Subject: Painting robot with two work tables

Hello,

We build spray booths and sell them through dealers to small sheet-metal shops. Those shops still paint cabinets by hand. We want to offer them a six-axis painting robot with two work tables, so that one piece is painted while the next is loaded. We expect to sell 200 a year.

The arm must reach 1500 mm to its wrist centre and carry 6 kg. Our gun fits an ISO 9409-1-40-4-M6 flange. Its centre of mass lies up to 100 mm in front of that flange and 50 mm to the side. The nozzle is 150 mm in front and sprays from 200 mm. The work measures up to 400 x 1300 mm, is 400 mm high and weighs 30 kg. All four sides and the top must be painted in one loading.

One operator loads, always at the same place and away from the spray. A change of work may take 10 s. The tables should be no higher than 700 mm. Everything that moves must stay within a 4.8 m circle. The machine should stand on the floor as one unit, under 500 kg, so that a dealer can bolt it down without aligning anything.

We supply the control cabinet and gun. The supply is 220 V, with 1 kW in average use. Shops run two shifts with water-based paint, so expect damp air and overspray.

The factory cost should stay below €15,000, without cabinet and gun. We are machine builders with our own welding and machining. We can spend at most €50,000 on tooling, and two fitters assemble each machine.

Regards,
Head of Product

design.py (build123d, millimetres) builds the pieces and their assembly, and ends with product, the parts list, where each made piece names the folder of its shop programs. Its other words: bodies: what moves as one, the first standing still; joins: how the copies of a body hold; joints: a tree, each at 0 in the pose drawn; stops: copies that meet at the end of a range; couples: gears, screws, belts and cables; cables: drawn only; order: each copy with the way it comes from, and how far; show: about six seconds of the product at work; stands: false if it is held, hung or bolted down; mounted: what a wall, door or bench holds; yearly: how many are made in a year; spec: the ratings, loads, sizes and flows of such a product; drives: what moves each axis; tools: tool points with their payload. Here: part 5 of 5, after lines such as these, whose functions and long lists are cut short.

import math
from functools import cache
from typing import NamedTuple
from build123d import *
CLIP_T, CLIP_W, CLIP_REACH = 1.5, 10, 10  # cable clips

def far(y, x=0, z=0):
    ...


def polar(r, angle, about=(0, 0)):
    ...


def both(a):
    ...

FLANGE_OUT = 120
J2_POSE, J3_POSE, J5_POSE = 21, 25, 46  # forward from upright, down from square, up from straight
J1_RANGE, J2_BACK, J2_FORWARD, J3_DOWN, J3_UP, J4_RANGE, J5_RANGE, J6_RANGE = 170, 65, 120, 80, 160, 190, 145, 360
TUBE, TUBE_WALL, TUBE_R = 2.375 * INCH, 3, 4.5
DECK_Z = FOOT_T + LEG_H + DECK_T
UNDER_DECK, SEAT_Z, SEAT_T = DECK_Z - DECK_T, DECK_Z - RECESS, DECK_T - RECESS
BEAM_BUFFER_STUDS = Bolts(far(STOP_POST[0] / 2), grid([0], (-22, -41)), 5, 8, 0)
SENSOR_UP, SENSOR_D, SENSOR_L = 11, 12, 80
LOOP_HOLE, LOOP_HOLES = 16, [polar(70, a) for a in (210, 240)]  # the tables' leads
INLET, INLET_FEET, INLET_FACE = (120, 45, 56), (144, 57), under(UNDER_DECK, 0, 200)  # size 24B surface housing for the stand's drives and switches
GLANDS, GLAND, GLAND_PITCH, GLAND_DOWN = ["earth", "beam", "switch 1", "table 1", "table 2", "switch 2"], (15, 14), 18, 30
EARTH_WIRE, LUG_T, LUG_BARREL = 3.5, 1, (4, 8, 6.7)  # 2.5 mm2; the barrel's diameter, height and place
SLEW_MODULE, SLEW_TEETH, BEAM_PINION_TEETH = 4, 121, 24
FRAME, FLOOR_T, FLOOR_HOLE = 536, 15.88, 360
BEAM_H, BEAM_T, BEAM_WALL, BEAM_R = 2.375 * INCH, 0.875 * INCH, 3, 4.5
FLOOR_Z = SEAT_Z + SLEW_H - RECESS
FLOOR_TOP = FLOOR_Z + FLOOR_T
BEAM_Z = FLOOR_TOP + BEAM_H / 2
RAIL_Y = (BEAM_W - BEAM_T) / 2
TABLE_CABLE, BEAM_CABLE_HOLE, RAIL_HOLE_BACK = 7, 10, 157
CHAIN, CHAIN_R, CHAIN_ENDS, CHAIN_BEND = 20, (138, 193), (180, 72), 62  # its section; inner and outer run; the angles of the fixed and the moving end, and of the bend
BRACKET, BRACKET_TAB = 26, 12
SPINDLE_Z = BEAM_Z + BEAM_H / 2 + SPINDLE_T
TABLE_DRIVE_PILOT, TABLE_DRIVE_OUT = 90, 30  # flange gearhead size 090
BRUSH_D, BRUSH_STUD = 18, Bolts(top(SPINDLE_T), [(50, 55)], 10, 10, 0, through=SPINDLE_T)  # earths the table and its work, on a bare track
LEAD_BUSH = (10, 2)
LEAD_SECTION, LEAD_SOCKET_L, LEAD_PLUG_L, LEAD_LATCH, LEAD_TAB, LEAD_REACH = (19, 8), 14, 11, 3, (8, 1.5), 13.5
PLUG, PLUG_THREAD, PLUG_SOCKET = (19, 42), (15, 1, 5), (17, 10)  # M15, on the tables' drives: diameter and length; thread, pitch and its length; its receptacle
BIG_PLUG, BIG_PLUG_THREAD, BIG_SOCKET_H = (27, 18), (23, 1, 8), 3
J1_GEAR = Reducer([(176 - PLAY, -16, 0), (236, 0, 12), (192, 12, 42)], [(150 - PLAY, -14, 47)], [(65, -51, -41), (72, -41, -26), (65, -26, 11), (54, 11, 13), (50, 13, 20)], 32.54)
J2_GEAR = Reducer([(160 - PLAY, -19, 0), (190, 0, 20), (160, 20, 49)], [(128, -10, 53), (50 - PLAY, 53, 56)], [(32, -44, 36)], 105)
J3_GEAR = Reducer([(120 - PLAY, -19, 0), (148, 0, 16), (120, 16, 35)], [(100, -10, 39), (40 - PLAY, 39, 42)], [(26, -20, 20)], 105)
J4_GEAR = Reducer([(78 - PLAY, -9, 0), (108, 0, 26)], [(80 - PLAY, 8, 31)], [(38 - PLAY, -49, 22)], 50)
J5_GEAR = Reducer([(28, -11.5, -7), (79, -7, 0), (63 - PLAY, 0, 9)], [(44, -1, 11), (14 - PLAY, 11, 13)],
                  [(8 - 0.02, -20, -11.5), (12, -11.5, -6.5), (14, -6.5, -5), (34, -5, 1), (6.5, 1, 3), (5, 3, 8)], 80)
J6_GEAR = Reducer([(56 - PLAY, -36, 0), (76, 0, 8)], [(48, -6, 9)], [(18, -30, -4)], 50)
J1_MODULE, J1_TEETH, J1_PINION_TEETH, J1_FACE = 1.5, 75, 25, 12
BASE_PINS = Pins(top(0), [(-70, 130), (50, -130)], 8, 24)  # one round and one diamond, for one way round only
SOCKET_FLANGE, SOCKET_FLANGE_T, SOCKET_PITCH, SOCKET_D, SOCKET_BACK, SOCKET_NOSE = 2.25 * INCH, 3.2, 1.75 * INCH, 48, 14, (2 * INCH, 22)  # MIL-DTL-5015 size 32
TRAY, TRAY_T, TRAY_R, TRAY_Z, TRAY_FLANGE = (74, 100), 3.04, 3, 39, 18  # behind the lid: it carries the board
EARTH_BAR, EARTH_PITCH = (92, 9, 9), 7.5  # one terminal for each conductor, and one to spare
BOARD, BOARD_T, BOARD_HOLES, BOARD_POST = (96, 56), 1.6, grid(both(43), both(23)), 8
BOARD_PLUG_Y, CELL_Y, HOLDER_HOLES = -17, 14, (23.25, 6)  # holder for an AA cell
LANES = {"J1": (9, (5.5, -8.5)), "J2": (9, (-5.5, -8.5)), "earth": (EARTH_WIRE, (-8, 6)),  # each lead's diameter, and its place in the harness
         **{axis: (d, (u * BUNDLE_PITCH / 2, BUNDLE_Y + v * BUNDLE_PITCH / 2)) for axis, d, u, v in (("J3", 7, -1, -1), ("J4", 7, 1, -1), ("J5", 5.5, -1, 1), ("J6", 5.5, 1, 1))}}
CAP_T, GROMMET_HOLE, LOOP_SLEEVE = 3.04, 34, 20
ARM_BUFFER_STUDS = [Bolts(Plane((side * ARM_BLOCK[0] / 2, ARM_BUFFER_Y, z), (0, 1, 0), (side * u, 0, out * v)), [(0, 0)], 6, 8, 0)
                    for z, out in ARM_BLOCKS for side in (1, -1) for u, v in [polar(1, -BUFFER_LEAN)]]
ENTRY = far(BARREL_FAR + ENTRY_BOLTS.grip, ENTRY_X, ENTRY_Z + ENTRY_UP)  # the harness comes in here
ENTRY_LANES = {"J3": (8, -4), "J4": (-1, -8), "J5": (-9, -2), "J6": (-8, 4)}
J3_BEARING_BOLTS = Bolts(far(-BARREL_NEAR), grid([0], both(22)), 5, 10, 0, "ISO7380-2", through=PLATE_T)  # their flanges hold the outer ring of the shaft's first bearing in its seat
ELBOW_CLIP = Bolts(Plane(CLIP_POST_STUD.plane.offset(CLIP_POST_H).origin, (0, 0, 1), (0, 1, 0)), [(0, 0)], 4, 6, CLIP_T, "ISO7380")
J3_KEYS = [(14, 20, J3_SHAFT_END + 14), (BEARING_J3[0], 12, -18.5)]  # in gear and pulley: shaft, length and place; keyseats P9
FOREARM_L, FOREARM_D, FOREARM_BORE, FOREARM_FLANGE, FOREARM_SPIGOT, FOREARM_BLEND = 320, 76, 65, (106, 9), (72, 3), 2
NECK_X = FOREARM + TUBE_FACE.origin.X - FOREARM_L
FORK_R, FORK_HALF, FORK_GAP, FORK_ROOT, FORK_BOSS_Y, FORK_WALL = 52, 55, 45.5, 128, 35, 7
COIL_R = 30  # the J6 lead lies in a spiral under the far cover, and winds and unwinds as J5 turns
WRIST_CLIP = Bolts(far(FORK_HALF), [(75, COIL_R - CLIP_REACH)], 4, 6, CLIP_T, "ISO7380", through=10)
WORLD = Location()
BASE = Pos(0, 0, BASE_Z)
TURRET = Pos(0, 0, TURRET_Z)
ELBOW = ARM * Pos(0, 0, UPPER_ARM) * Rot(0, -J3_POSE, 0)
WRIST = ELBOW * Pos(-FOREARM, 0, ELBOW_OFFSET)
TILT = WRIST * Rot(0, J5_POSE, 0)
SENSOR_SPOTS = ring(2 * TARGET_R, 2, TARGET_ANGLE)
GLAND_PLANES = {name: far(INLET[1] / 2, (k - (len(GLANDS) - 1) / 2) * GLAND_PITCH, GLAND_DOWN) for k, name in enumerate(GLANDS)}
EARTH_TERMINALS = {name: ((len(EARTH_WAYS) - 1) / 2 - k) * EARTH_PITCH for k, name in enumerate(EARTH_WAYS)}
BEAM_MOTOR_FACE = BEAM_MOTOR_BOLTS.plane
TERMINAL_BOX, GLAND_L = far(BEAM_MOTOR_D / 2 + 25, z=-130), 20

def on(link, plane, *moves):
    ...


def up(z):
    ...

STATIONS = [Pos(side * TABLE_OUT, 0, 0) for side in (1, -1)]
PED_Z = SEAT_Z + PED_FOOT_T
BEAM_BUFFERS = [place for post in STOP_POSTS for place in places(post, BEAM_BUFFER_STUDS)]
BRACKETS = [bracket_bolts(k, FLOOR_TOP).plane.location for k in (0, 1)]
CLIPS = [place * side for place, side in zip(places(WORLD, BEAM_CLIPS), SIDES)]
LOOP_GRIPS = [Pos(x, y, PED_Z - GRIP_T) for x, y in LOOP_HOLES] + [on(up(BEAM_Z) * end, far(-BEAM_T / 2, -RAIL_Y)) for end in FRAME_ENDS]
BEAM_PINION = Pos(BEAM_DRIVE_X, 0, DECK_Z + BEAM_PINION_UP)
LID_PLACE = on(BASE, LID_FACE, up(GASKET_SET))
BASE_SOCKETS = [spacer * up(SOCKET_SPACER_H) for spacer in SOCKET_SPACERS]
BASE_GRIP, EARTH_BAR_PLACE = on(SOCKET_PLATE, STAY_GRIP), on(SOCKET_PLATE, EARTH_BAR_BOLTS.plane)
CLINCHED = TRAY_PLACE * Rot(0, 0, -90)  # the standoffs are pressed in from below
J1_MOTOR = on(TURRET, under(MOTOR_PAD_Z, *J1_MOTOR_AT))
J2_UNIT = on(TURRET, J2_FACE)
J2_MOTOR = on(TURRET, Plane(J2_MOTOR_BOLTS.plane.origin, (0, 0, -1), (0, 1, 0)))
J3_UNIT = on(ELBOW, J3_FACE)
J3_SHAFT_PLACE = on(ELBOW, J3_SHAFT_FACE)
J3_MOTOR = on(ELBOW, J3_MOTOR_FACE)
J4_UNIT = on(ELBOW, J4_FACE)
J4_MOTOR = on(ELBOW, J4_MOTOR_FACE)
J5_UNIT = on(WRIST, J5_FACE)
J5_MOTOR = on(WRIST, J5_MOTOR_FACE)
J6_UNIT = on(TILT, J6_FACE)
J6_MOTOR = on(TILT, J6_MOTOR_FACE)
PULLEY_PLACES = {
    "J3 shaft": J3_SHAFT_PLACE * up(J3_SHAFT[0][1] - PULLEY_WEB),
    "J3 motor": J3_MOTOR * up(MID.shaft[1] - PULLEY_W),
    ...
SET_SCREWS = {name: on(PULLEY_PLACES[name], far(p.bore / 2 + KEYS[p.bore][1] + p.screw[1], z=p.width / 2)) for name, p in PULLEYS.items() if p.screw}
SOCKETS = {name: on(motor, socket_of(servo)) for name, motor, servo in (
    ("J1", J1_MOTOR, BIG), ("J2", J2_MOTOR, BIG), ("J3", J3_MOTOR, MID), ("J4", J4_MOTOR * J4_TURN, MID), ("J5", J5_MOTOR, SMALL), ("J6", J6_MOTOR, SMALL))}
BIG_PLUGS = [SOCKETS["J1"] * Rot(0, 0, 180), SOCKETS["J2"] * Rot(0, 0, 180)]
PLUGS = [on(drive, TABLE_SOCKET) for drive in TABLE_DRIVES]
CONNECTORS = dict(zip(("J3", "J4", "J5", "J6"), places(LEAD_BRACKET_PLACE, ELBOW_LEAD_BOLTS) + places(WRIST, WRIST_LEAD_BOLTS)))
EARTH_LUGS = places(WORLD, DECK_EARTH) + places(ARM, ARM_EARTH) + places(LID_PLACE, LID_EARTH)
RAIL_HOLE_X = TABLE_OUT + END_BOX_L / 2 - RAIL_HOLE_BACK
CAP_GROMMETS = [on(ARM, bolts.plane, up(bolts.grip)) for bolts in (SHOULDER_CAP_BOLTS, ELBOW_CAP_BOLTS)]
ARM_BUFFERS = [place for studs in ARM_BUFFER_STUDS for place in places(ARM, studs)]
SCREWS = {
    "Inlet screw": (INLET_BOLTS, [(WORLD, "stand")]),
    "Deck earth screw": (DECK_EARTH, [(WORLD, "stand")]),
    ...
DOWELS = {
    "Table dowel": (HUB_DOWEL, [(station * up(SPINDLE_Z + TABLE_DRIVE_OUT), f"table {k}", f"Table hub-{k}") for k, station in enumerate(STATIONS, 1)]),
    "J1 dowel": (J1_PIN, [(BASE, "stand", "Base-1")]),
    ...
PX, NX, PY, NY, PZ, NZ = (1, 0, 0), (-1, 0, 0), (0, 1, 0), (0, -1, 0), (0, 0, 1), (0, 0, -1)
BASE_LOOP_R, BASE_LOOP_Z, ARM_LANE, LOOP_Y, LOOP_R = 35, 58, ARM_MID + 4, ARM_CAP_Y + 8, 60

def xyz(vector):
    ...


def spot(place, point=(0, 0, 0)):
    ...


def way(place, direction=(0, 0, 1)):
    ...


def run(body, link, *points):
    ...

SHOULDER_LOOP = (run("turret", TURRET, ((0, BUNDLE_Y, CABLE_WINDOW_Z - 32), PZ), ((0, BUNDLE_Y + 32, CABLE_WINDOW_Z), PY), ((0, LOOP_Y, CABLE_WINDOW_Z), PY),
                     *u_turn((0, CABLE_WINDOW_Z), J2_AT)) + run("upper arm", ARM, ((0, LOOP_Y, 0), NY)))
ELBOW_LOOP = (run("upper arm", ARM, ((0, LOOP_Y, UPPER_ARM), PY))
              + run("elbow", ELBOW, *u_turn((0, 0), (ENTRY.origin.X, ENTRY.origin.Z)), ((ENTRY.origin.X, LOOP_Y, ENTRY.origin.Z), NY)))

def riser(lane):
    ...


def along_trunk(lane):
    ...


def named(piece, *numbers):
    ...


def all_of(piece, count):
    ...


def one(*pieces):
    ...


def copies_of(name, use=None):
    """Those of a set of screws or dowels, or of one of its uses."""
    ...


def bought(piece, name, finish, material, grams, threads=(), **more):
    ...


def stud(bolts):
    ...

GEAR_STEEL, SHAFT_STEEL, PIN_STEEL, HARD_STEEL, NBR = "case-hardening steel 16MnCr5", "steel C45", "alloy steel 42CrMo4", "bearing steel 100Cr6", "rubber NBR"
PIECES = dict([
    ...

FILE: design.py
    bought("Arm buffer", "polyurethane buffer 28 x 22 with M6 stud", "black rubber", "TPU", 24, [stud(ARM_BUFFER_STUDS[0])]),
    bought("Beam buffer", "polyurethane buffer 18 x 25 with M5 stud", "black rubber", "TPU", 11, [stud(BEAM_BUFFER_STUDS)]),
    bought("Beam grommet", "cable grommet 7 x 10 for a 3 mm wall", "black rubber", NBR, 1),
    *[bought(name, f"split cable grip grommet 34 for a 3 mm wall, with strain relief for {count} cables", "black rubber", NBR, 7)
      for name, count in (("Base grip", "seven"), ("Shoulder grommet", "five"), ("Cap grommet", "four"), ("Elbow grommet", "four"))],
    bought("Turret grip", "split cable grip grommet 44, with strain relief for seven cables", "black rubber", NBR, 18),
    bought("Trunnion bush", "flanged nylon bush 25 x 28 x 21", "black plastic", "PA6", 3.5),
    bought("Supply grip", "split cable grip grommet 60, with strain relief for one cable of 20", "black rubber", NBR, 38),
    bought("Loop grip", "split cable grip grommet 16, with strain relief for one cable", "black rubber", NBR, 3),
    *[bought(f"{name} clip", f"cable clip, P-clip {size} with rubber lining", "zinc steel", "steel", 4)
      for name, size in (("Wrist", LANES["J6"][0]), ("Elbow", LANES["J3"][0]), ("Beam", TABLE_CABLE))],
    bought("Chain bracket", "end bracket with strain relief of a rotary energy chain 20 x 20, bend radius 28", "black plastic", "PA6-GF30", 9),
    bought("Earthing brush", "earthing brush: spring-loaded silver graphite pin in a holder with M10 stud, 5 N", "brass", "brass", 85, [stud(BRUSH_STUD)]),
    bought("Earth lug", "crimp ring terminal M5 for 2.5 mm2, upright, toothed", "nickel", "copper", 1.5),
    bought("Beam pinion washer", "shaft end washer 9 x 40 x 3", "zinc steel", "steel", 28), bought("J1 pinion washer", "shaft end washer 6.6 x 26 x 3", "zinc steel", "steel", 12),
    *[bought(name, f"parallel key DIN 6885 A 5 x 5 x {length}", "steel", SHAFT_STEEL, round(0.19 * length)) for name, (_, length, _) in zip(("J3 key", "J3 pulley key"), J3_KEYS)],
    bought("Workpiece", "sheet-metal cabinet to be painted", "#d4d2d4 paint", "aluminium", 9000, prop=True),
    *[(name, {"bought": f"ISO2338 {pins.d}x{pins.length}"}) for name, (pins, *_) in [*DOWELS.items(), ("Base dowel", [BASE_PINS])]],
    bought("Diamond pin", "diamond dowel pin 8 m6 x 24, hardened and ground", "steel", HARD_STEEL, 8),
    ("Board standoff", {"bought": f"STANDOFF M3x{BOARD_POST}"}),
    ("Long set screw", {"bought": "ISO4026 M5x6"}), ("Short set screw", {"bought": "ISO4026 M4x5"}),
    bought("J3 bearing screw", "flanged button head socket screw ISO 7380-2 M5 x 10, with thread lock", "blackened steel", "steel", 2.6, [stud(J3_BEARING_BOLTS)]),
    *[(name, {"bought": f"{bolts.kind} M{bolts.m}x{bolts.length}"}) for name, (bolts, _) in SCREWS.items() if bolts is not J3_BEARING_BOLTS]])

BODIES = {
    "stand": one("Deck"),
    "beam": one("Slewing gear ring", "Floor plate", "Target", "Outer guide") + all_of("Frame side", 2) + all_of("Frame end", 2) + all_of("Beam rail", 4) + all_of("Rung", 10)
    + all_of("Spindle plate", 2) + all_of("Table drive", 2) + all_of("Earthing brush", 2) + all_of("End box", 2) + all_of("Beam grommet", 2) + all_of("Beam clip", 2)
    + named("Loop grip", 3, 4) + all_of("Plug", 2) + ["Chain bracket-2"],
    "beam pinion": one("Beam gearmotor shaft", "Beam pinion", "Beam pinion washer"),
    "table 1": one("Table drive flange", "Table hub", "Table"),
    "table 2": ["Table drive flange-2", "Table hub-2", "Table-2", "Workpiece-1"],
    "turret": one("Turret", "J1 reducer case", "J1 bearing outer", "J1 lip seal", "Turret grip", "J2 lip seal", "J2 reducer case")
    + all_of("Big servo", 2) + all_of("Big plug", 2) + all_of("Long stop pin", 2),
    "J1 input": one("J1 centre gear", "J1 bearing inner", "J1 lower bearing inner"),
    "J1 rotor": one("Big servo rotor", "J1 pinion", "J1 pinion washer"),
    "J2 rotor": ["Big servo rotor-2", "J2 input gear-1"],
    "upper arm": one("Upper arm", "J2 reducer output", "J3 reducer output", "Shoulder cap", "Elbow cap", "Window cover", "Shoulder gasket", "Elbow gasket", "Window gasket",
                     "Shoulder grommet", "Cap grommet") + all_of("Arm buffer", 4) + ["Earth lug-2"],
    "elbow": one("Elbow housing", "J3 reducer case", "Entry gasket", "Entry plate", "Elbow grommet", "Belt plate", "J3 bearing outer", "J3 gear bearing outer", "J3 lip seal", "J3 belt",
                 "Belt gasket", "Belt cover", "Rear gasket", "Rear cover", "J4 housing", "J4 motor plate", "J4 reducer case", "J4 belt", "Lead bracket", "Clip post", "Elbow clip")
    + all_of("Mid servo", 2) + all_of("J3 motor nut", 4) + all_of("J4 post", 4) + all_of("Lead socket", 2) + all_of("Lead plug", 2) + all_of("Stop pin", 2),
    "J3 input": one("J3 input gear", "J3 shaft", "J3 key", "J3 pulley key", "J3 bearing inner", "J3 gear bearing inner", "J3 shaft pulley"),
    "J3 rotor": one("Mid servo rotor", "J3 motor pulley", "Long set screw"),
    "J4 input": one("J4 wave generator", "J4 shaft pulley"),
    "J4 rotor": ["Mid servo rotor-2", "J4 motor pulley-1", "Short set screw-1"],
    "forearm": one("J4 reducer output", "Forearm hub", "Guard tube", "Forearm tube", "Wrist housing", "J5 motor plate", "Small servo", "J5 reducer case", "J5 input bearing outer", "J5 belt",
                   "Trunnion", "Trunnion bush", "J5 bearing inner", "Wrist clip") + all_of("Wrist gasket", 2) + all_of("Wrist cover", 2) + named("Lead socket", 3, 4) + named("Lead plug", 3, 4),
    "J5 input": one("J5 wave generator", "J5 input bearing inner", "J5 pilot bearing inner", "J5 shaft pulley"),
    "J5 rotor": ["Small servo rotor-1", "J5 motor pulley-1", "Short set screw-2"],
    "tilt": one("Tilt body", "J5 reducer output", "J5 pilot bearing outer", "J5 bearing outer", "J6 reducer case") + ["Small servo-2"],
    "J6 rotor": ["Small servo rotor-2", "J6 wave generator-1"],
    "flange": one("J6 reducer output", "Tool flange")}
for name, (_, uses) in (SCREWS | DOWELS).items():
    for use, (_, body, *_) in enumerate(uses):
        BODIES[body] += copies_of(name, use)

WELDS = (  # MIG fillets
    [(f"Foot-{k}", f"Leg-{k}") for k in range(1, 5)]
    + [(f"Long rail-{k}", f"Leg-{leg}") for k in range(1, 5) for leg in ((3, 4) if k % 2 else (1, 2))]
    + [(f"Short rail-{k}", f"Leg-{leg}") for k in range(1, 5) for leg in ((2, 3) if k % 2 else (1, 4))]
    + [(f"Short rail-{k}", f"Long rail-{rail}") for k in (5, 6) for rail in (3, 4)]
    + [("Deck-1", rail) for rail in named("Long rail", 3, 4) + named("Short rail", 3, 4, 5, 6) + all_of("Stop post", 2)]
    + [(part, end) for part in ["Pedestal tube-1"] + all_of("Gusset", 4) for end in one("Pedestal foot", "Pedestal plate")]
    + [("Shelf-1", part) for part in named("Gusset", 2, 3) + one("Inner guide")]
    + [("Floor plate-1", part) for part in one("Target", "Outer guide") + all_of("Frame side", 2) + all_of("Frame end", 2)]
    + [(side, end) for side in all_of("Frame side", 2) for end in all_of("Frame end", 2)]
    + [(f"Beam rail-{2 * k + rail}", part) for k in (0, 1) for rail in (1, 2)
       for part in [f"Frame end-{k + 1}", f"Spindle plate-{k + 1}"] + named("Rung", *range(5 * k + 1, 5 * k + 6))])
PRESS_FITS = ([("Cable tube-1", "Base-1"), ("J1 lip seal-1", "Turret-1"), ("J2 lip seal-1", "Turret-1"), ("J1 bearing inner-1", "J1 centre gear-1"),
               ("J3 bearing outer-1", "Belt plate-1"), ("J3 bearing inner-1", "J3 shaft-1"), ("J3 gear bearing outer-1", "Elbow housing-1"), ("J3 lip seal-1", "Elbow housing-1"),
               ("J3 key-1", "J3 shaft-1"), ("J3 pulley key-1", "J3 shaft-1"), ("J1 buffer-1", "Long stop pin-3"), ("J5 bearing outer-1", "Tilt body-1"), ("Turret grip-1", "Turret-1"),
               ("Trunnion bush-1", "Trunnion-1")]
              + [(dowel, into) for name, (_, uses) in DOWELS.items() for use, (*_, into) in enumerate(uses) for dowel in copies_of(name, use)]
              + [(f"{pin}-{k}", into) for pin in ("Base dowel", "Diamond pin") for k, into in enumerate(one("Pedestal plate", "Deck"), 1)]
              + [(post, "Tray-1") for post in all_of("Board standoff", 4)] + [*zip(all_of("Loop grip", 4), 2 * one("Pedestal foot") + all_of("Frame end", 2))]
              + [(grip, "Pedestal foot-1") for grip in all_of("Supply grip", 2)])
SNAPS = [*zip(one("Base grip", "Shoulder grommet", "Cap grommet", "Elbow grommet"), one("Harness stay", "Shoulder cap", "Elbow cap", "Entry plate")),
         *zip(all_of("Beam grommet", 2), named("Beam rail", 2, 3))]


def hinge(name, carrier, moves, place, direction=(0, 0, 1), span=None):
    return {"name": name, "type": "hinge", "on": carrier, "moves": moves, "at": spot(place), "axis": way(place, direction), **({"range": list(span)} if span else {})}


# Positive is: J2 forward, J3 and J5 up. Ranges count from the pose as drawn. Within them, the controller's zones keep the arm off the beam and the workpiece.
JOINTS = [
    hinge("J1", "stand", "turret", TURRET, span=both(J1_RANGE)),
    hinge("J2", "turret", "upper arm", J2_UNIT, (0, 0, -1), (-J2_BACK - J2_POSE, J2_FORWARD - J2_POSE)),
    hinge("J3", "upper arm", "elbow", J3_UNIT, span=(J3_POSE - J3_DOWN, J3_UP + J3_POSE)),
    hinge("J4", "elbow", "forearm", J4_UNIT, span=both(J4_RANGE)),
    hinge("J5", "forearm", "tilt", WRIST, (0, 1, 0), (-J5_RANGE - J5_POSE, J5_RANGE - J5_POSE)),
    hinge("J6", "tilt", "flange", J6_UNIT, span=both(J6_RANGE)),
    hinge("beam", "stand", "beam", up(FLOOR_Z), span=(0, 180)),
    hinge("beam pinion", "stand", "beam pinion", BEAM_PINION),
    *[hinge(f"table {k}", "beam", f"table {k}", station * up(SPINDLE_Z + TABLE_DRIVE_OUT)) for k, station in enumerate(STATIONS, 1)],
    hinge("J1 input", "turret", "J1 input", TURRET), hinge("J1 rotor", "turret", "J1 rotor", J1_MOTOR, (0, 0, -1)),
    hinge("J2 rotor", "turret", "J2 rotor", J2_MOTOR, (0, 0, -1)),
    hinge("J3 input", "elbow", "J3 input", J3_UNIT), hinge("J3 rotor", "elbow", "J3 rotor", J3_MOTOR, (0, 0, -1)),
    hinge("J4 input", "elbow", "J4 input", J4_UNIT), hinge("J4 rotor", "elbow", "J4 rotor", J4_MOTOR),
    hinge("J5 input", "forearm", "J5 input", J5_UNIT), hinge("J5 rotor", "forearm", "J5 rotor", J5_MOTOR, (0, 0, -1)),
    hinge("J6 rotor", "tilt", "J6 rotor", J6_MOTOR)]


def through_reducer(follows, axis, ratio, *copies):
    return {"follows": follows, "drive": axis, "ratio": ratio, "between": one(*copies), "unit": True}


COUPLES = [
    through_reducer("J1 input", "J1", -J1_GEAR.ratio, "J1 centre gear", "J1 reducer carrier"),
    {"follows": "J1 rotor", "drive": "J1 input", "ratio": -J1_TEETH / J1_PINION_TEETH, "between": one("J1 pinion", "J1 centre gear")},
    through_reducer("J2 rotor", "J2", J2_GEAR.ratio, "J2 input gear", "J2 reducer output"),
    through_reducer("J3 input", "J3", -J3_GEAR.ratio, "J3 input gear", "J3 reducer output"),
    through_reducer("J4 input", "J4", -J4_GEAR.ratio, "J4 wave generator", "J4 reducer output"),
    through_reducer("J5 input", "J5", -J5_GEAR.ratio, "J5 wave generator", "J5 reducer output"),
    through_reducer("J6 rotor", "J6", -J6_GEAR.ratio, "J6 wave generator", "J6 reducer output"),
    *[{"follows": f"{axis} rotor", "drive": f"{axis} input", "between": one(f"{axis} motor pulley", f"{axis} shaft pulley"), "belt": f"{axis} belt-1"} for axis in ("J3", "J4", "J5")],
    {"follows": "beam pinion", "drive": "beam", "ratio": -SLEW_TEETH / BEAM_PINION_TEETH, "between": one("Beam pinion", "Slewing gear ring")}]

# Rated = the motor's torque x ratio x 0.8 (0.7 through a strain wave), and no more than the reducer bears.
DRIVES = [{"joint": joint, "by": [f"{motor}-{k}", f"{motor} {part}-{k}"], "rated": rated, "peak": peak, "speed": speed, "brake": True}
          for joint, motor, part, k, rated, peak, speed in (
    ("J1", "Big servo", "rotor", 1, 370, 1110, 184), ("J2", "Big servo", "rotor", 2, 400, 1030, 171), ("J3", "Mid servo", "rotor", 1, 160, 412, 185),
    ("J4", "Mid servo", "rotor", 2, 39, 98, 360), ("J5", "Small servo", "rotor", 1, 17, 43, 410), ("J6", "Small servo", "rotor", 2, 5.4, 18, 500),
    ("beam", "Beam gearmotor", "shaft", 1, 600, 1100, 28), ("table 1", "Table drive", "flange", 1, 100, 180, 180), ("table 2", "Table drive", "flange", 2, 100, 180, 180))]

# The electrics. The cabinet (breaker, filter, 24 V supply, controller, drives, stop relay) is left out; its cables end at the base's two sockets and at the inlet under the deck.
#   Mains          220 V, 1 kW in use, to the cabinet only. The two-channel stop relay there takes the torque off all nine drives and drops every brake.
#   Motor rail     220 V three-phase from each drive: J1, J2 9 A (27 A for 3 s, 2.5 mm2); J3, J4, tables 2.8 A (8.4 A, 0.5 mm2); J5, J6 1.1 A (3.3 A, 0.25 mm2); beam 2 A (0.75 mm2).
#   Brake rail     24 V 4 A from the cabinet's supply, switched by each drive's brake output: 0.8 A for J1 and J2, 0.3 A for the others.
#   Encoders       5 V 0.15 A from each drive, with a screened pair for data. Those of beam and tables count their turns without a cell.
#   Back-up        3.6 V from the cell on the board in the base box, which keeps the turn counters of J1 to J6, plugged in or not: its cable meets their back-up pairs at the signal socket.
#   Power socket   the phases of J1 and J2 (41 A contacts) and of J3 to J6 (22 A), and the earth, on a 41 A contact of its own that makes first.
#   Signal socket  the brake and encoder pairs of J1 to J6.
#   Inlet          one lead to each table drive (9 contacts: phases, brake, 5 V, data) and to the beam's (11, with its thermal protector),
#                  the two index switches (3 each; 24 V 10 mA, to the controller's inputs), and the deck's earth wire.
#   Earth          4 mm2 from that contact to the earth bar in the base. Each motor's earth core has a terminal of its own there, and so have the 2.5 mm2 wires to the screws
#                  in the base's lid and the upper arm. The deck has its own wire and screw, and each table its brush; every other link is earthed through the motor that it carries.
# A servo's lead is loose fine-wire ETFE cores in a thin sleeve, which twist freely: three phases and earth, and pairs for brake, 5 V, data and back-up.
# Its crimped contacts are pushed into their housings once it is drawn in.
# Those of J3 and J4 meet their motors' flying leads behind the entry plate, those of J5 and J6 under the far wrist cover.


def from_inlet(gland):
    return run("stand", on(WORLD, INLET_FACE, GLAND_PLANES[gland].location), ((0, 0, GLAND[1]), PZ))


def from_socket(k, x, y):
    return run("stand", Pos(x, y) * BASE_SOCKETS[k], ((0, 0, -SOCKET_BACK), NZ))


def powered(lane):
    """From the power socket, leaning into the box, and over to the base's grip."""
    _, (x, y) = LANES[lane]
    return from_socket(0, x, y) + run("stand", BASE, ((60 + x, 43 + y, BASE_LOOP_Z), (0, -0.2, 1)))


def from_bar(name):
    return run("stand", EARTH_BAR_PLACE, ((EARTH_TERMINALS[name], 0, EARTH_BAR[2] / 2), PY))


def earth_core(lane):
    """From its terminal to the base's grip, where it joins its lead."""
    _, (x, y) = LANES[lane]
    return from_bar(lane) + run("stand", BASE_GRIP, ((x - 15, y - 5, -19), (0.9, 0.4, -0.1)))


def earthed(body, k):
    _, high, out = LUG_BARREL
    return run(body, EARTH_LUGS[k], ((out, 0, high), NZ))


def into(body, plug, angled=False):
    return run(body, plug, ((BIG_PLUG[0], 0, BIG_PLUG[1] / 2), NX) if angled else ((0, 0, PLUG[1]), NZ))

def connected(body, axis):
    return run(body, CONNECTORS[axis], ((LEAD_SOCKET_L / 2, LEAD_REACH, LEAD_SECTION[1] / 2), NX))


def flying_lead(axis, body, motor_body, route):
    """From its plug to its motor."""
    return (run(body, CONNECTORS[axis], ((-LEAD_SOCKET_L / 2 - LEAD_PLUG_L, LEAD_REACH, LEAD_SECTION[1] / 2), NX)) + route
            + run(motor_body, SOCKETS[axis], ((0, 0, LEAD_BUSH[1]), NZ)))


def cable(d, *runs, finish="black rubber"):
    return {"d": d, "finish": finish, "through": [point for points in runs for point in points]}


def to_elbow(lane):
    return along_trunk(lane) + run("elbow", on(ELBOW, ENTRY), ((*ENTRY_LANES[lane], 2), NZ), ((*ENTRY_LANES[lane], -CAP_T), NZ))


def to_wrist(lane, y, turns, across):
    """From the elbow's grommet down beside the J4 motor, under it, through the guard tube, and out of the wrist's far window; J4 twists all 650 mm of it."""
    return (to_elbow(lane) + run("elbow", ELBOW, *turns, ((-122, y, 81), NX)) + run("forearm", WRIST, ((NECK_X + FOREARM_L - 10, y, 0), NX), ((NECK_X + 20, y, 0), NX))
            + run("forearm", on(WRIST, far(0)), ((215, across, 14), NX), ((187, across, 42), PZ), ((169, across, 60), NX)) + connected("forearm", lane))


def j6_spiral():
    """Through the clip, a turn and a quarter round the J5 axis, and down the trunnion."""
    low = FORK_HALF + CLIP_T + LANES["J6"][0] / 2
    turns = [((*polar(COIL_R, 90 * k), low + rise), (*polar(1, 90 * k + 90), 0)) for k, rise in enumerate((0, 0.5, 2.5, 5, 6.5), 1)]
    return run("forearm", on(WRIST, far(0)), ((WRIST_CLIP.spots[0][0] + CLIP_W / 2, COIL_R, low), NX),
               *turns, ((-33, 1, 65), NY), ((-13, -18, 64), (1, 0, -0.2)), ((1, -5, 49), (-0.1, 0.7, -0.7)))


def j5_loop():
    """Back under the cover, in at the far window, and round a loop in the neck."""
    return run("forearm", on(WRIST, far(0)), ((57, -15, 59), NY), ((74, -32, 59), PX), ((125, -30, 59), (1, 0.15, 0)), ((169, -13, 60), (1, 0.2, 0)), ((187, -12, 42), NZ),
               ((187, -12, 2), NZ), ((204, -12, -15), PX), ((221, -9, 2), (0, 0.25, 1)), ((204, -2, 19), (-1, 0.2, 0)))


def chain(up_by=0):
    """The energy chain's middle line, from its fixed to its moving end."""
    z, (inner, outer), (fixed, moving) = FLOOR_TOP + CHAIN / 2 + up_by, CHAIN_R, CHAIN_ENDS
    middle, r = polar((inner + outer) / 2, CHAIN_BEND), (outer - inner) / 2
    return (run("stand", BRACKETS[0], ((BRACKET / 2, 0, CHAIN / 2 + up_by), PX))
            + run("stand", WORLD, *[((*polar(inner, a), z), (*polar(1, a - 90), 0)) for a in ((fixed + CHAIN_BEND) / 2, CHAIN_BEND)])
            + run("beam", WORLD, ((*polar(r, CHAIN_BEND - 90, middle), z), (*polar(1, CHAIN_BEND), 0)), ((*polar(outer, CHAIN_BEND), z), (*polar(1, CHAIN_BEND + 90), 0)))
            + run("beam", BRACKETS[1], ((BRACKET / 2, 0, CHAIN / 2 + up_by), NX)))


def to_table(k):
    """Up through deck and pedestal's foot, through the energy chain, across the floor plate, and along the inside of a rail."""
    side, (x, y), up_by = (1, -1)[k], LOOP_HOLES[k], 4 - 8 * k
    z, clipped, hole = FLOOR_TOP + CHAIN / 2 + up_by, CLIP_T + TABLE_CABLE / 2, side * RAIL_HOLE_X
    across = (run("beam", WORLD, ((25, 213, z), PY), ((70, 239, z), (1, -0.3, 0))) + run("beam", CLIPS[0], ((-CLIP_W, CLIP_REACH, clipped), PX), ((CLIP_W, CLIP_REACH, clipped), PX))
              + run("beam", WORLD, ((208, 140, BEAM_Z - 6), NY)),
              run("beam", CLIPS[1], ((-CLIP_W, CLIP_REACH, clipped), PX), ((CLIP_W, CLIP_REACH, clipped), PX)) + run("beam", WORLD, ((-160, 122, BEAM_Z - 14), (-0.7, -0.7, 0.2))))[k]
    return (from_inlet(f"table {k + 1}") + run("stand", WORLD, ((x, y + 32, UNDER_DECK - 34), NY), ((x, y, UNDER_DECK - 2), PZ), ((x, y, PED_Z + 4), PZ), ((-102, -68 - 8 * k, z - 16), (-0.9, -0.1, 0.4)))
            + run("stand", BRACKETS[0], ((-BRACKET, 0, CHAIN / 2 + up_by), PX)) + chain(up_by) + run("beam", BRACKETS[1], ((-BRACKET / 2, 0, CHAIN / 2 + up_by), NX)) + across
            + run("beam", WORLD, ((side * (FRAME / 2 - BEAM_T - 4), RAIL_Y, BEAM_Z), (side, 0, 0)), ((hole - side * 28, RAIL_Y, BEAM_Z), (side, 0, 0)), ((hole, RAIL_Y, BEAM_Z - 28), NZ),
                  ((hole, RAIL_Y, FLOOR_TOP - 2), NZ))
            + run("beam", PLUGS[k], ((0, -22, PLUG[1] + 22), PY)) + into("beam", PLUGS[k]))


UNDER_RAILS, GREEN_YELLOW = UNDER_DECK - TUBE - 25, "green-yellow plastic"
LEADS = {  # from the top of the J1 axis
    "J1": run("turret", TURRET, ((6, -9, 95), PZ), ((42, -14, 150), (0.7, 0, 0.7)), ((72, -14, 185), (0.4, -0.3, 0.85))) + into("turret", BIG_PLUGS[0], True),
    "J2": run("turret", TURRET, ((-36, -24, 112), (-0.8, -0.55, 0.1)), ((-62, -95, 122), (-0.2, -1, 0))) + into("turret", BIG_PLUGS[1], True),
    "J3": to_elbow("J3") + run("elbow", ELBOW, ((-57, 38, 123), (0.5, -0.3, -0.9))) + connected("elbow", "J3"),
    "J4": to_elbow("J4") + run("elbow", ELBOW, ((-79, 37, 121), (-0.2, -0.1, -0.9))) + connected("elbow", "J4"),
    "J5": to_wrist("J5", -3, [((-99, 41, 115), (-0.4, 0.3, -0.9)), ((-101, 25, 81), (0.2, -1.1, -0.3))], 7),
    "J6": to_wrist("J6", 3, [((-95, 40, 111), (-0.4, 0.1, -1)), ((-102, 22, 86), (-0.1, -0.6, -0.1))], 14)}
FLYING_LEADS = {
    "J3": flying_lead("J3", "elbow", "elbow", run("elbow", ELBOW, ((-44, 31, 65), (0.7, -0.5, -0.5)), ((-36, 24, 61), (0.7, -0.6, -0.2)))
                      + run("elbow", on(ELBOW, ELBOW_CLIP.plane), ((0, CLIP_REACH, CLIP_T + LANES["J3"][0] / 2), NX))
                      + run("elbow", ELBOW, ((-31, 9, 24), (-0.7, -0.5, -0.7)), ((-49, -5, 21), (-0.7, -0.5, 0.4)))),
    "J4": flying_lead("J4", "elbow", "elbow", run("elbow", ELBOW, ((-60, 25, 67), (0.9, -0.6, 0)), ((-42, 12, 72), (0.6, -0.4, 0.1)))),
    "J5": flying_lead("J5", "forearm", "forearm", j5_loop()),
    "J6": flying_lead("J6", "forearm", "tilt", j6_spiral())}
EARTH_CORES = {"J1": EARTH_WIRE, "J2": EARTH_WIRE, "J3": 2, "J4": 2, "J5": 1.6, "J6": 1.6}  # each runs inside its lead's sleeve, through the connector, to its motor's case
CABLES = [
    *[cable(LANES[axis][0], powered(axis), riser(axis), route) for axis, route in LEADS.items()],
    *[cable(LANES[axis][0], route) for axis, route in FLYING_LEADS.items()],
    cable(9, from_socket(1, -4, 4), run("stand", BASE, ((56, -21, 50), (0.1, 0.4, 0.9)), ((61, 5, 96), (-0.3, 0.7, 0.6))),
          run("stand", BASE_GRIP, ((12, -6, -TRAY_T - 1.5), PZ))),  # the brake and encoder pairs, until they join their leads
    cable(5, from_socket(1, 6, -2), run("stand", BASE, ((66, -46, 60), (0.2, 0.2, 1)), ((96, -24, 92), (0.8, 0.6, 0))),
          run("stand", CLINCHED, ((0, BOARD_PLUG_Y, BOARD_POST + BOARD_T + 9), NZ))),
    cable(TABLE_CABLE, to_table(0)), cable(TABLE_CABLE, to_table(1)),
    cable(9, from_inlet("beam"), run("stand", WORLD, ((-90, 105, UNDER_RAILS), NX), ((-245, 155, UNDER_DECK - 125), NX)),
          run("stand", on(WORLD, BEAM_MOTOR_FACE, TERMINAL_BOX.location), ((0, 0, GLAND_L), NZ))),
    *[cable(4, from_inlet(f"switch {k}"), run("stand", WORLD, ((0.5 * x, y - 60 * math.copysign(1, y), UNDER_RAILS), (x, 0, 0)), ((0.88 * x, 0.92 * y, UNDER_RAILS), (x, y, 0)),
                                              ((x, y, DECK_Z + SENSOR_UP - SENSOR_L - 6), PZ))) for k, (x, y) in enumerate(SENSOR_SPOTS, 1)],
    cable(EARTH_WIRE, from_inlet("earth"), run("stand", WORLD, ((-70, 140, UNDER_DECK - 45), NX)), earthed("stand", 0), finish=GREEN_YELLOW),
    cable(4.2, from_bar("supply"), run("stand", BASE, ((43, 51, 67), (0.6, 0.8, -0.2))), [[body, point, list(NZ)] for body, point, _ in from_socket(0, -9, 6)], finish=GREEN_YELLOW),
    *[cable(d, earth_core(axis), riser(axis), LEADS[axis], FLYING_LEADS.get(axis, []), finish=GREEN_YELLOW) for axis, d in EARTH_CORES.items()],
    cable(EARTH_WIRE, from_bar("earth"), run("stand", BASE, ((42, 30, 72), (0.3, 0.6, 0.7))), riser("earth"),
          along_trunk("earth")[:len(SHOULDER_LOOP) + 1], earthed("upper arm", 1), finish=GREEN_YELLOW),
    cable(EARTH_WIRE, from_bar("lid"), run("stand", BASE, ((60, -20, 72), (1, 0.2, 0.2))), earthed("stand", 2), finish=GREEN_YELLOW),
    cable(LOOP_SLEEVE, SHOULDER_LOOP[1:], run("upper arm", CAP_GROMMETS[0], ((0, 0, 2), NZ))),  # smooth protective sleeves over the two loops
    cable(LOOP_SLEEVE, run("upper arm", CAP_GROMMETS[1], ((0, 0, 2), PZ)), ELBOW_LOOP, run("elbow", on(ELBOW, ENTRY), ((0, 0, 2), NZ))),
    cable(CHAIN, chain(), finish="black plastic")]  # the energy chain, drawn without its links


def put(copies, place=WORLD, direction=PZ, travel=60):
    return {"put": copies if isinstance(copies, list) else [copies], "from": way(place, direction), "travel": travel}


def screw_in(*names):
    return [put(copies_of(name, use), on(link, bolts.plane), travel=bolts.length + 5)
            for name in names for bolts, uses in [SCREWS[name]] for use, (link, _) in enumerate(uses)]


def beside_tube(name):
    """The screws of a forearm flange come in from the two sides of the tube, and then along it."""
    bolts, [(link, _)] = SCREWS[name]
    face = on(link, bolts.plane)
    return [{"put": [copy for copy, (u, _) in zip(copies_of(name), bolts.spots) if (u > 1) == (side > 0)],
             "path": [xyz(Vector(way(face)) * (bolts.length + 5)), xyz(Vector(way(face, PX)) * side * 120)]} for side in (-1, 1)]


def group(name, *steps):
    return {"group": name, "steps": list(steps)}


def motor_pulley(axis, set_screw):
    name = f"{axis} motor"
    return put(f"{name} pulley-1", PULLEY_PLACES[name], travel=25), put(set_screw, SET_SCREWS[name], travel=30)


def shaft_pulley(axis):
    return put(f"{axis} shaft pulley-1", PULLEY_PLACES[f"{axis} shaft"], NZ, 25), *screw_in(f"{axis} pulley screw")


def belt_on(axis):
    """It slides onto the first pulley's open side, and the second pulley slides into it; then the motor is drawn out in its slots."""
    return put(f"{axis} belt-1", PULLEY_PLACES[f"{axis} shaft"], NZ, 25)


def press_in(*names):
    return [put(copies_of(name, use), on(link, pins.plane), travel=pins.length) for name in names for pins, uses in [DOWELS[name]] for use, (link, *_) in enumerate(uses)]


def close(gasket, cover, place, direction=PZ, travel=60):
    return put(gasket, place, direction, travel), put(cover, place, direction, travel)


def servo(size, k):
    return [f"{size} servo-{k}", f"{size} servo rotor-{k}"]


def bearing(axis):
    return one(f"{axis} bearing outer", f"{axis} bearing inner")


# Screws and stop pins go in with medium thread locker.
# The flanges and plugs round the grease of J1, J2 and J3, the sockets with their plate and spacers, the belt plate and the J4 housing get liquid gasket.
# The leads are drawn in before the covers close, and each axis is zeroed at its notches
ORDER = [
    group("stand", put("Leg-1"), put("Foot-1", direction=NZ), put("Long rail-2", direction=PY), put("Long rail-4", direction=PY), put("Leg-2", direction=NX), put("Foot-2", direction=NZ),
          put(named("Short rail", 1, 3), direction=NY), put(named("Short rail", 2, 4, 5, 6), direction=NY), put(named("Leg", 3, 4), direction=NY), put(named("Foot", 3, 4), direction=NZ),
          put(named("Long rail", 1, 3), direction=NY, travel=80), put("Deck-1"), put(all_of("Stop post", 2)),
          put(one("Beam gearmotor", "Beam gearmotor shaft"), direction=NZ, travel=450), *screw_in("Gearmotor screw"),
          put("Inlet-1", direction=NZ, travel=400), *screw_in("Inlet screw"), put("Earth lug-1", direction=NZ), *screw_in("Deck earth screw"),
          put(all_of("Index switch", 2), travel=100), put(all_of("Switch nut", 2), direction=NZ, travel=80)),
    put("@stand"),
    put(named("Beam buffer", 1, 2), BEAM_BUFFERS[0], travel=15), put(named("Beam buffer", 3, 4), BEAM_BUFFERS[2], travel=15), put(["Base dowel-2", "Diamond pin-2"]),
    put("Beam pinion-1"), put("Beam pinion washer-1"), *screw_in("Beam pinion screw"),
    put(one("Slewing inner ring", "Slewing gear ring"), travel=90), *screw_in("Slewing ring screw"), put(all_of("Cover post", 6)),
    group("beam", put("Floor plate-1"), put("Target-1", direction=NZ), put("Outer guide-1"), put(all_of("Frame side", 2)), put(all_of("Frame end", 2), travel=80),
          put(all_of("Beam rail", 4), travel=80), put(all_of("Rung", 10), travel=80), put(all_of("Spindle plate", 2)),
          put(all_of("Beam grommet", 2), direction=NZ), *[put(f"Loop grip-{k}", LOOP_GRIPS[k - 1], NZ, 20) for k in (3, 4)]),
    put("@beam", travel=100), *screw_in("Floor plate screw"),
    put("Deck cover-1", direction=PX, travel=460), put("Deck cover-2", direction=NX, travel=460), *screw_in("Deck cover screw"),
    group("shelf", put("Shelf-1"), put("Inner guide-1")),
    group("pedestal", put("Pedestal plate-1"), put("Pedestal tube-1", direction=NZ), put(all_of("Gusset", 4), direction=NZ, travel=150), put("@shelf", direction=NZ, travel=100),
          put("Pedestal foot-1", direction=NZ), put(all_of("Loop grip", 2), direction=NZ), put("Chain bracket-1", direction=NX), screw_in("Chain bracket screw")[0]),
    put("@pedestal", travel=160), *screw_in("Pedestal screw"), put(one("Base dowel", "Diamond pin")),
    put("Chain bracket-2", travel=30), screw_in("Chain bracket screw")[1], put(all_of("Beam clip", 2), travel=30), *screw_in("Beam clip screw"),
    *[step for k in (1, 2) for step in (put([f"Table drive-{k}", f"Table drive flange-{k}"], travel=200), put(f"Plug-{k}", PLUGS[k - 1], travel=20))],
    *screw_in("Table drive screw"), put(all_of("Earthing brush", 2)), put(all_of("End box", 2), direction=NZ, travel=160),
    *screw_in("End box screw"), *[step for k, dowel in enumerate(press_in("Table dowel"), 1) for step in (group(f"hub {k}", put(f"Table hub-{k}"), dowel), put(f"@hub {k}"))],
    *screw_in("Table hub screw"), put(all_of("Table", 2)), *screw_in("Table screw"),
    # A sleeve presses on the inner ring, while an anvil backs the centre gear through the carrier's bore.
    group("J1 reducer", put(one("J1 reducer case", "J1 reducer carrier", "J1 centre gear") + bearing("J1 lower")), put(bearing("J1"))),
    group("turret", put("Turret-1"), put("Turret grip-1", direction=NZ, travel=90), put("J1 lip seal-1", direction=NZ, travel=70),
          put("@J1 reducer", direction=NZ, travel=70), *screw_in("J1 case screw"),
          put("J2 lip seal-1", J2_UNIT), *screw_in("Grease plug", "J2 outlet plug")),
    group("sockets", put("Socket plate-1"), put(all_of("Socket spacer", 2), direction=NZ), put(one("Power socket", "Signal socket"), direction=NZ), *screw_in("Socket screw"),
          put("Harness stay-1"), *screw_in("Stay screw"), put("Earth bar-1", EARTH_BAR_PLACE), *screw_in("Earth bar screw"), put("Base grip-1", EARTH_BAR_PLACE)),
    group("base", put("Base-1"), put("Cable tube-1"), *press_in("J1 dowel"), put("@turret", travel=130), *screw_in("J1 carrier screw", "J1 outlet plug"),
          put("@sockets", direction=NZ, travel=130), *screw_in("Socket plate screw")),
    put("@base"), *screw_in("Base screw"), put(all_of("Supply grip", 2), travel=30),
    put("Stop block-1", direction=PX), *screw_in("Stop block screw"), put("Long stop pin-3", travel=110), put("J1 buffer-1"),
    group("J1 drive", put(servo("Big", 1)), put("J1 pinion-1", direction=NZ), put("J1 pinion washer-1", direction=NZ), *screw_in("J1 pinion screw")),
    put("@J1 drive", travel=280), *screw_in("J1 motor screw"),
    put(one("J2 reducer case", "J2 reducer output", "J2 input gear"), J2_UNIT, travel=130), *screw_in("J2 case screw"), *press_in("J2 dowel"),
    put(all_of("Long stop pin", 2), J2_UNIT, travel=110), put(servo("Big", 2), J2_MOTOR, NZ, 200), *screw_in("J2 motor screw"), put("J2 input screw-1", J2_UNIT, travel=90),
    *[put(f"Big plug-{k}", place, travel=15) for k, place in enumerate(BIG_PLUGS, 1)],
    group("upper arm", put("Upper arm-1"), *[put(f"Arm buffer-{k}", place, travel=80) for k, place in enumerate(ARM_BUFFERS, 1)]),
    put("@upper arm", J2_UNIT), *screw_in("J2 arm screw", "Hub plug", "J2 inlet plug", "J3 inlet plug"), put("Earth lug-2", J2_UNIT), *screw_in("Arm earth screw"),
    group("J3 drive", put("Belt plate-1"), put(bearing("J3"), J3_UNIT), *screw_in("J3 bearing screw"),
          put("J3 shaft-1", J3_UNIT), put(one("J3 key", "J3 pulley key"), J3_SHAFT_PLACE, PY),
          put(servo("Mid", 1), J3_UNIT), *screw_in("J3 motor screw"), put(all_of("J3 motor nut", 4), J3_UNIT, travel=130),
          *motor_pulley("J3", "Long set screw-1"), belt_on("J3"), *shaft_pulley("J3"),
          put("Clip post-1", J3_UNIT), put("Elbow clip-1", J3_UNIT), *screw_in("Elbow clip screw")),
    group("J4 motor", put("J4 motor plate-1"), put(servo("Mid", 2), J4_MOTOR, NZ), *screw_in("J4 motor screw"), *motor_pulley("J4", "Short set screw-1"),
          put("Lead bracket-1", J3_UNIT), *screw_in("Lead bracket screw")),
    group("forearm hub", put("Forearm hub-1"), *press_in("J4 dowel", "Forearm dowel")),
    group("J4 drive", put("J4 housing-1"), put(one("J4 reducer case", "J4 reducer output", "J4 wave generator"), J4_UNIT), *screw_in("J4 case screw"),
          *shaft_pulley("J4"), belt_on("J4"), put(all_of("J4 post", 4), J4_UNIT, NZ), put("@J4 motor", J4_UNIT, NZ), *screw_in("J4 plate screw"),
          put("Guard tube-1", J4_UNIT, travel=100), put("@forearm hub", J4_UNIT), *screw_in("Forearm hub screw")),
    group("elbow", put("Elbow housing-1"), *press_in("Dowel", "J4 housing dowel"), put(all_of("Stop pin", 2), J3_UNIT), put("J3 lip seal-1", J3_UNIT), put(bearing("J3 gear"), J3_UNIT),
          put(one("J3 reducer case", "J3 reducer output", "J3 input gear"), J3_UNIT), *screw_in("J3 case screw", "J3 outlet plug"), *press_in("J3 dowel"),
          put("@J3 drive", J3_UNIT, NZ, 180), *screw_in("Belt plate screw"), put("J3 input screw-1", J3_UNIT),
          *close("Belt gasket-1", "Belt cover-1", J3_UNIT, NZ), *screw_in("Belt cover screw"),
          put("@J4 drive", J4_UNIT, travel=180), *screw_in("J4 housing screw")),
    put("@elbow", J3_UNIT, NZ), *screw_in("J3 arm screw"),
    put("Forearm tube-1", J4_UNIT), *beside_tube("Forearm screw"),
    group("J5 motor", put("J5 motor plate-1"), put(servo("Small", 1), J5_MOTOR, NZ), *screw_in("J5 motor screw"), *motor_pulley("J5", "Short set screw-2")),
    group("J6 drive", put(one("J6 reducer case", "J6 reducer output", "J6 wave generator")), put(servo("Small", 2), J6_MOTOR, NZ), *screw_in("J6 motor screw"),
          put("J6 input screw-1", J6_UNIT, travel=30)),
    group("tool flange", put("Tool flange-1"), *press_in("J6 dowel")),
    group("tilt", put("Tilt body-1"), put(bearing("J5"), J5_UNIT)),
    # The J5 dowel would not pass the fork: it is pressed through the reducer's seat, against an anvil that comes through the far bearing's bore.
    group("wrist", put("Wrist housing-1"), *press_in("Wrist dowel"), put("@tilt", WRIST, NX, 120), *press_in("J5 dowel"),
          put(one("J5 reducer case", "J5 reducer output", "J5 wave generator") + bearing("J5 input") + bearing("J5 pilot"), J5_UNIT, NZ), *screw_in("J5 case screw", "J5 output screw"),
          put("@J6 drive", J6_UNIT, travel=150), *screw_in("J6 case screw"), put("@tool flange", J6_UNIT), *screw_in("Tool flange screw"),
          put("Trunnion-1", J5_UNIT), *screw_in("Trunnion screw"), put("Trunnion bush-1", J5_UNIT), put("Wrist clip-1", J5_UNIT), *screw_in("Wrist clip screw"),
          put("@J5 motor", J5_MOTOR, travel=130), *screw_in("J5 plate screw"), belt_on("J5"), *shaft_pulley("J5")),
    put("@wrist", J4_UNIT), *beside_tube("Wrist screw"),
    {"put": one("Lead socket", "Lead plug"), "path": [xyz(Vector(way(CONNECTORS["J3"], PX)) * 10), xyz(Vector(way(CONNECTORS["J3"])) * 40)]},  # in over the window's sill, and down
    *[put([f"Lead socket-{k}", f"Lead plug-{k}"], CONNECTORS[axis], travel=40) for k, axis in enumerate(("J4", "J5", "J6"), 2)], *screw_in("Elbow socket screw", "Wrist socket screw"),
    *close("Wrist gasket-1", "Wrist cover-1", J5_UNIT, NZ), *close("Wrist gasket-2", "Wrist cover-2", J5_UNIT), *screw_in("Near cover screw", "Far cover screw"),
    *close("Rear gasket-1", "Rear cover-1", J4_UNIT, NZ, 80), *close("Entry gasket-1", "Entry plate-1", J3_UNIT), *screw_in("Rear cover screw", "Entry plate screw"),
    *close("Shoulder gasket-1", "Shoulder cap-1", J2_UNIT), *close("Elbow gasket-1", "Elbow cap-1", J2_UNIT), *close("Window gasket-1", "Window cover-1", J2_UNIT),
    *screw_in("Shoulder cap screw", "Elbow cap screw", "Window screw"), put(one("Shoulder grommet", "Cap grommet", "Elbow grommet"), J2_UNIT),
    group("tray", put("Tray-1"), put(all_of("Board standoff", 4), direction=NZ, travel=20), put("Backup board-1", travel=80), *screw_in("Board screw")),
    group("base lid", put("Base lid-1"), put("Earth lug-3", LID_PLACE, NZ), *screw_in("Lid earth screw"), put("@tray", LID_PLACE, NZ), *screw_in("Tray screw")),
    *close("Lid gasket-1", "@base lid", LID_PLACE, travel=130), *screw_in("Base lid screw"),
    put("Workpiece-1", travel=30)]

product = {
    "name": "Six-axis painting robot on a two-table turning stand",
    "yearly": 200,
    "pieces": PIECES,
    "bodies": BODIES,
    "joins": [[*pair, how] for pairs, how in ((WELDS, "weld"), (PRESS_FITS, "press"), (SNAPS, "snap"), ([("Workpiece-1", "Table-2")], "rests")) for pair in pairs],
    "joints": JOINTS,
    "stops": [{"joint": "beam", "at": at, "between": ["Target-1", buffer]} for at, buffer in zip((0, 180), named("Beam buffer", 1, 3))],
    "couples": COUPLES,
    "drives": DRIVES,
    "tools": [{"on": "Tool flange-1", "at": spot(TILT, (-FLANGE_OUT, 0, 0)), "payload_kg": 6}],
    "cables": CABLES,
    "order": ORDER,
    "show": [{"move": {"J1": -24, "J2": -2, "J3": 4, "J4": -30, "J5": 4, "J6": 30}, "seconds": 0.8},
             {"move": {"J1": 24, "J4": 30, "J6": -30}, "seconds": 1.3},
             {"move": {"J2": 0, "J3": -12, "J5": 14}, "seconds": 0.4},
             {"move": {"J1": -24, "J4": -30, "J6": 30}, "seconds": 1.3},
             {"move": {"J1": 0, "J2": -30, "J3": 20, "J4": 0, "J5": -80, "J6": 0}, "seconds": 0.9},
             {"move": {"beam": 180, "table 1": 180, "table 2": 180}, "seconds": 3}],
    "stands": False,
    "mounted": all_of("Foot", 4),  # anchored to the floor
    "spec": {"grams": 445000, "volts": 220, "watts": 1000, "mates": [["Tool flange-1", "PCD 40"]]}}
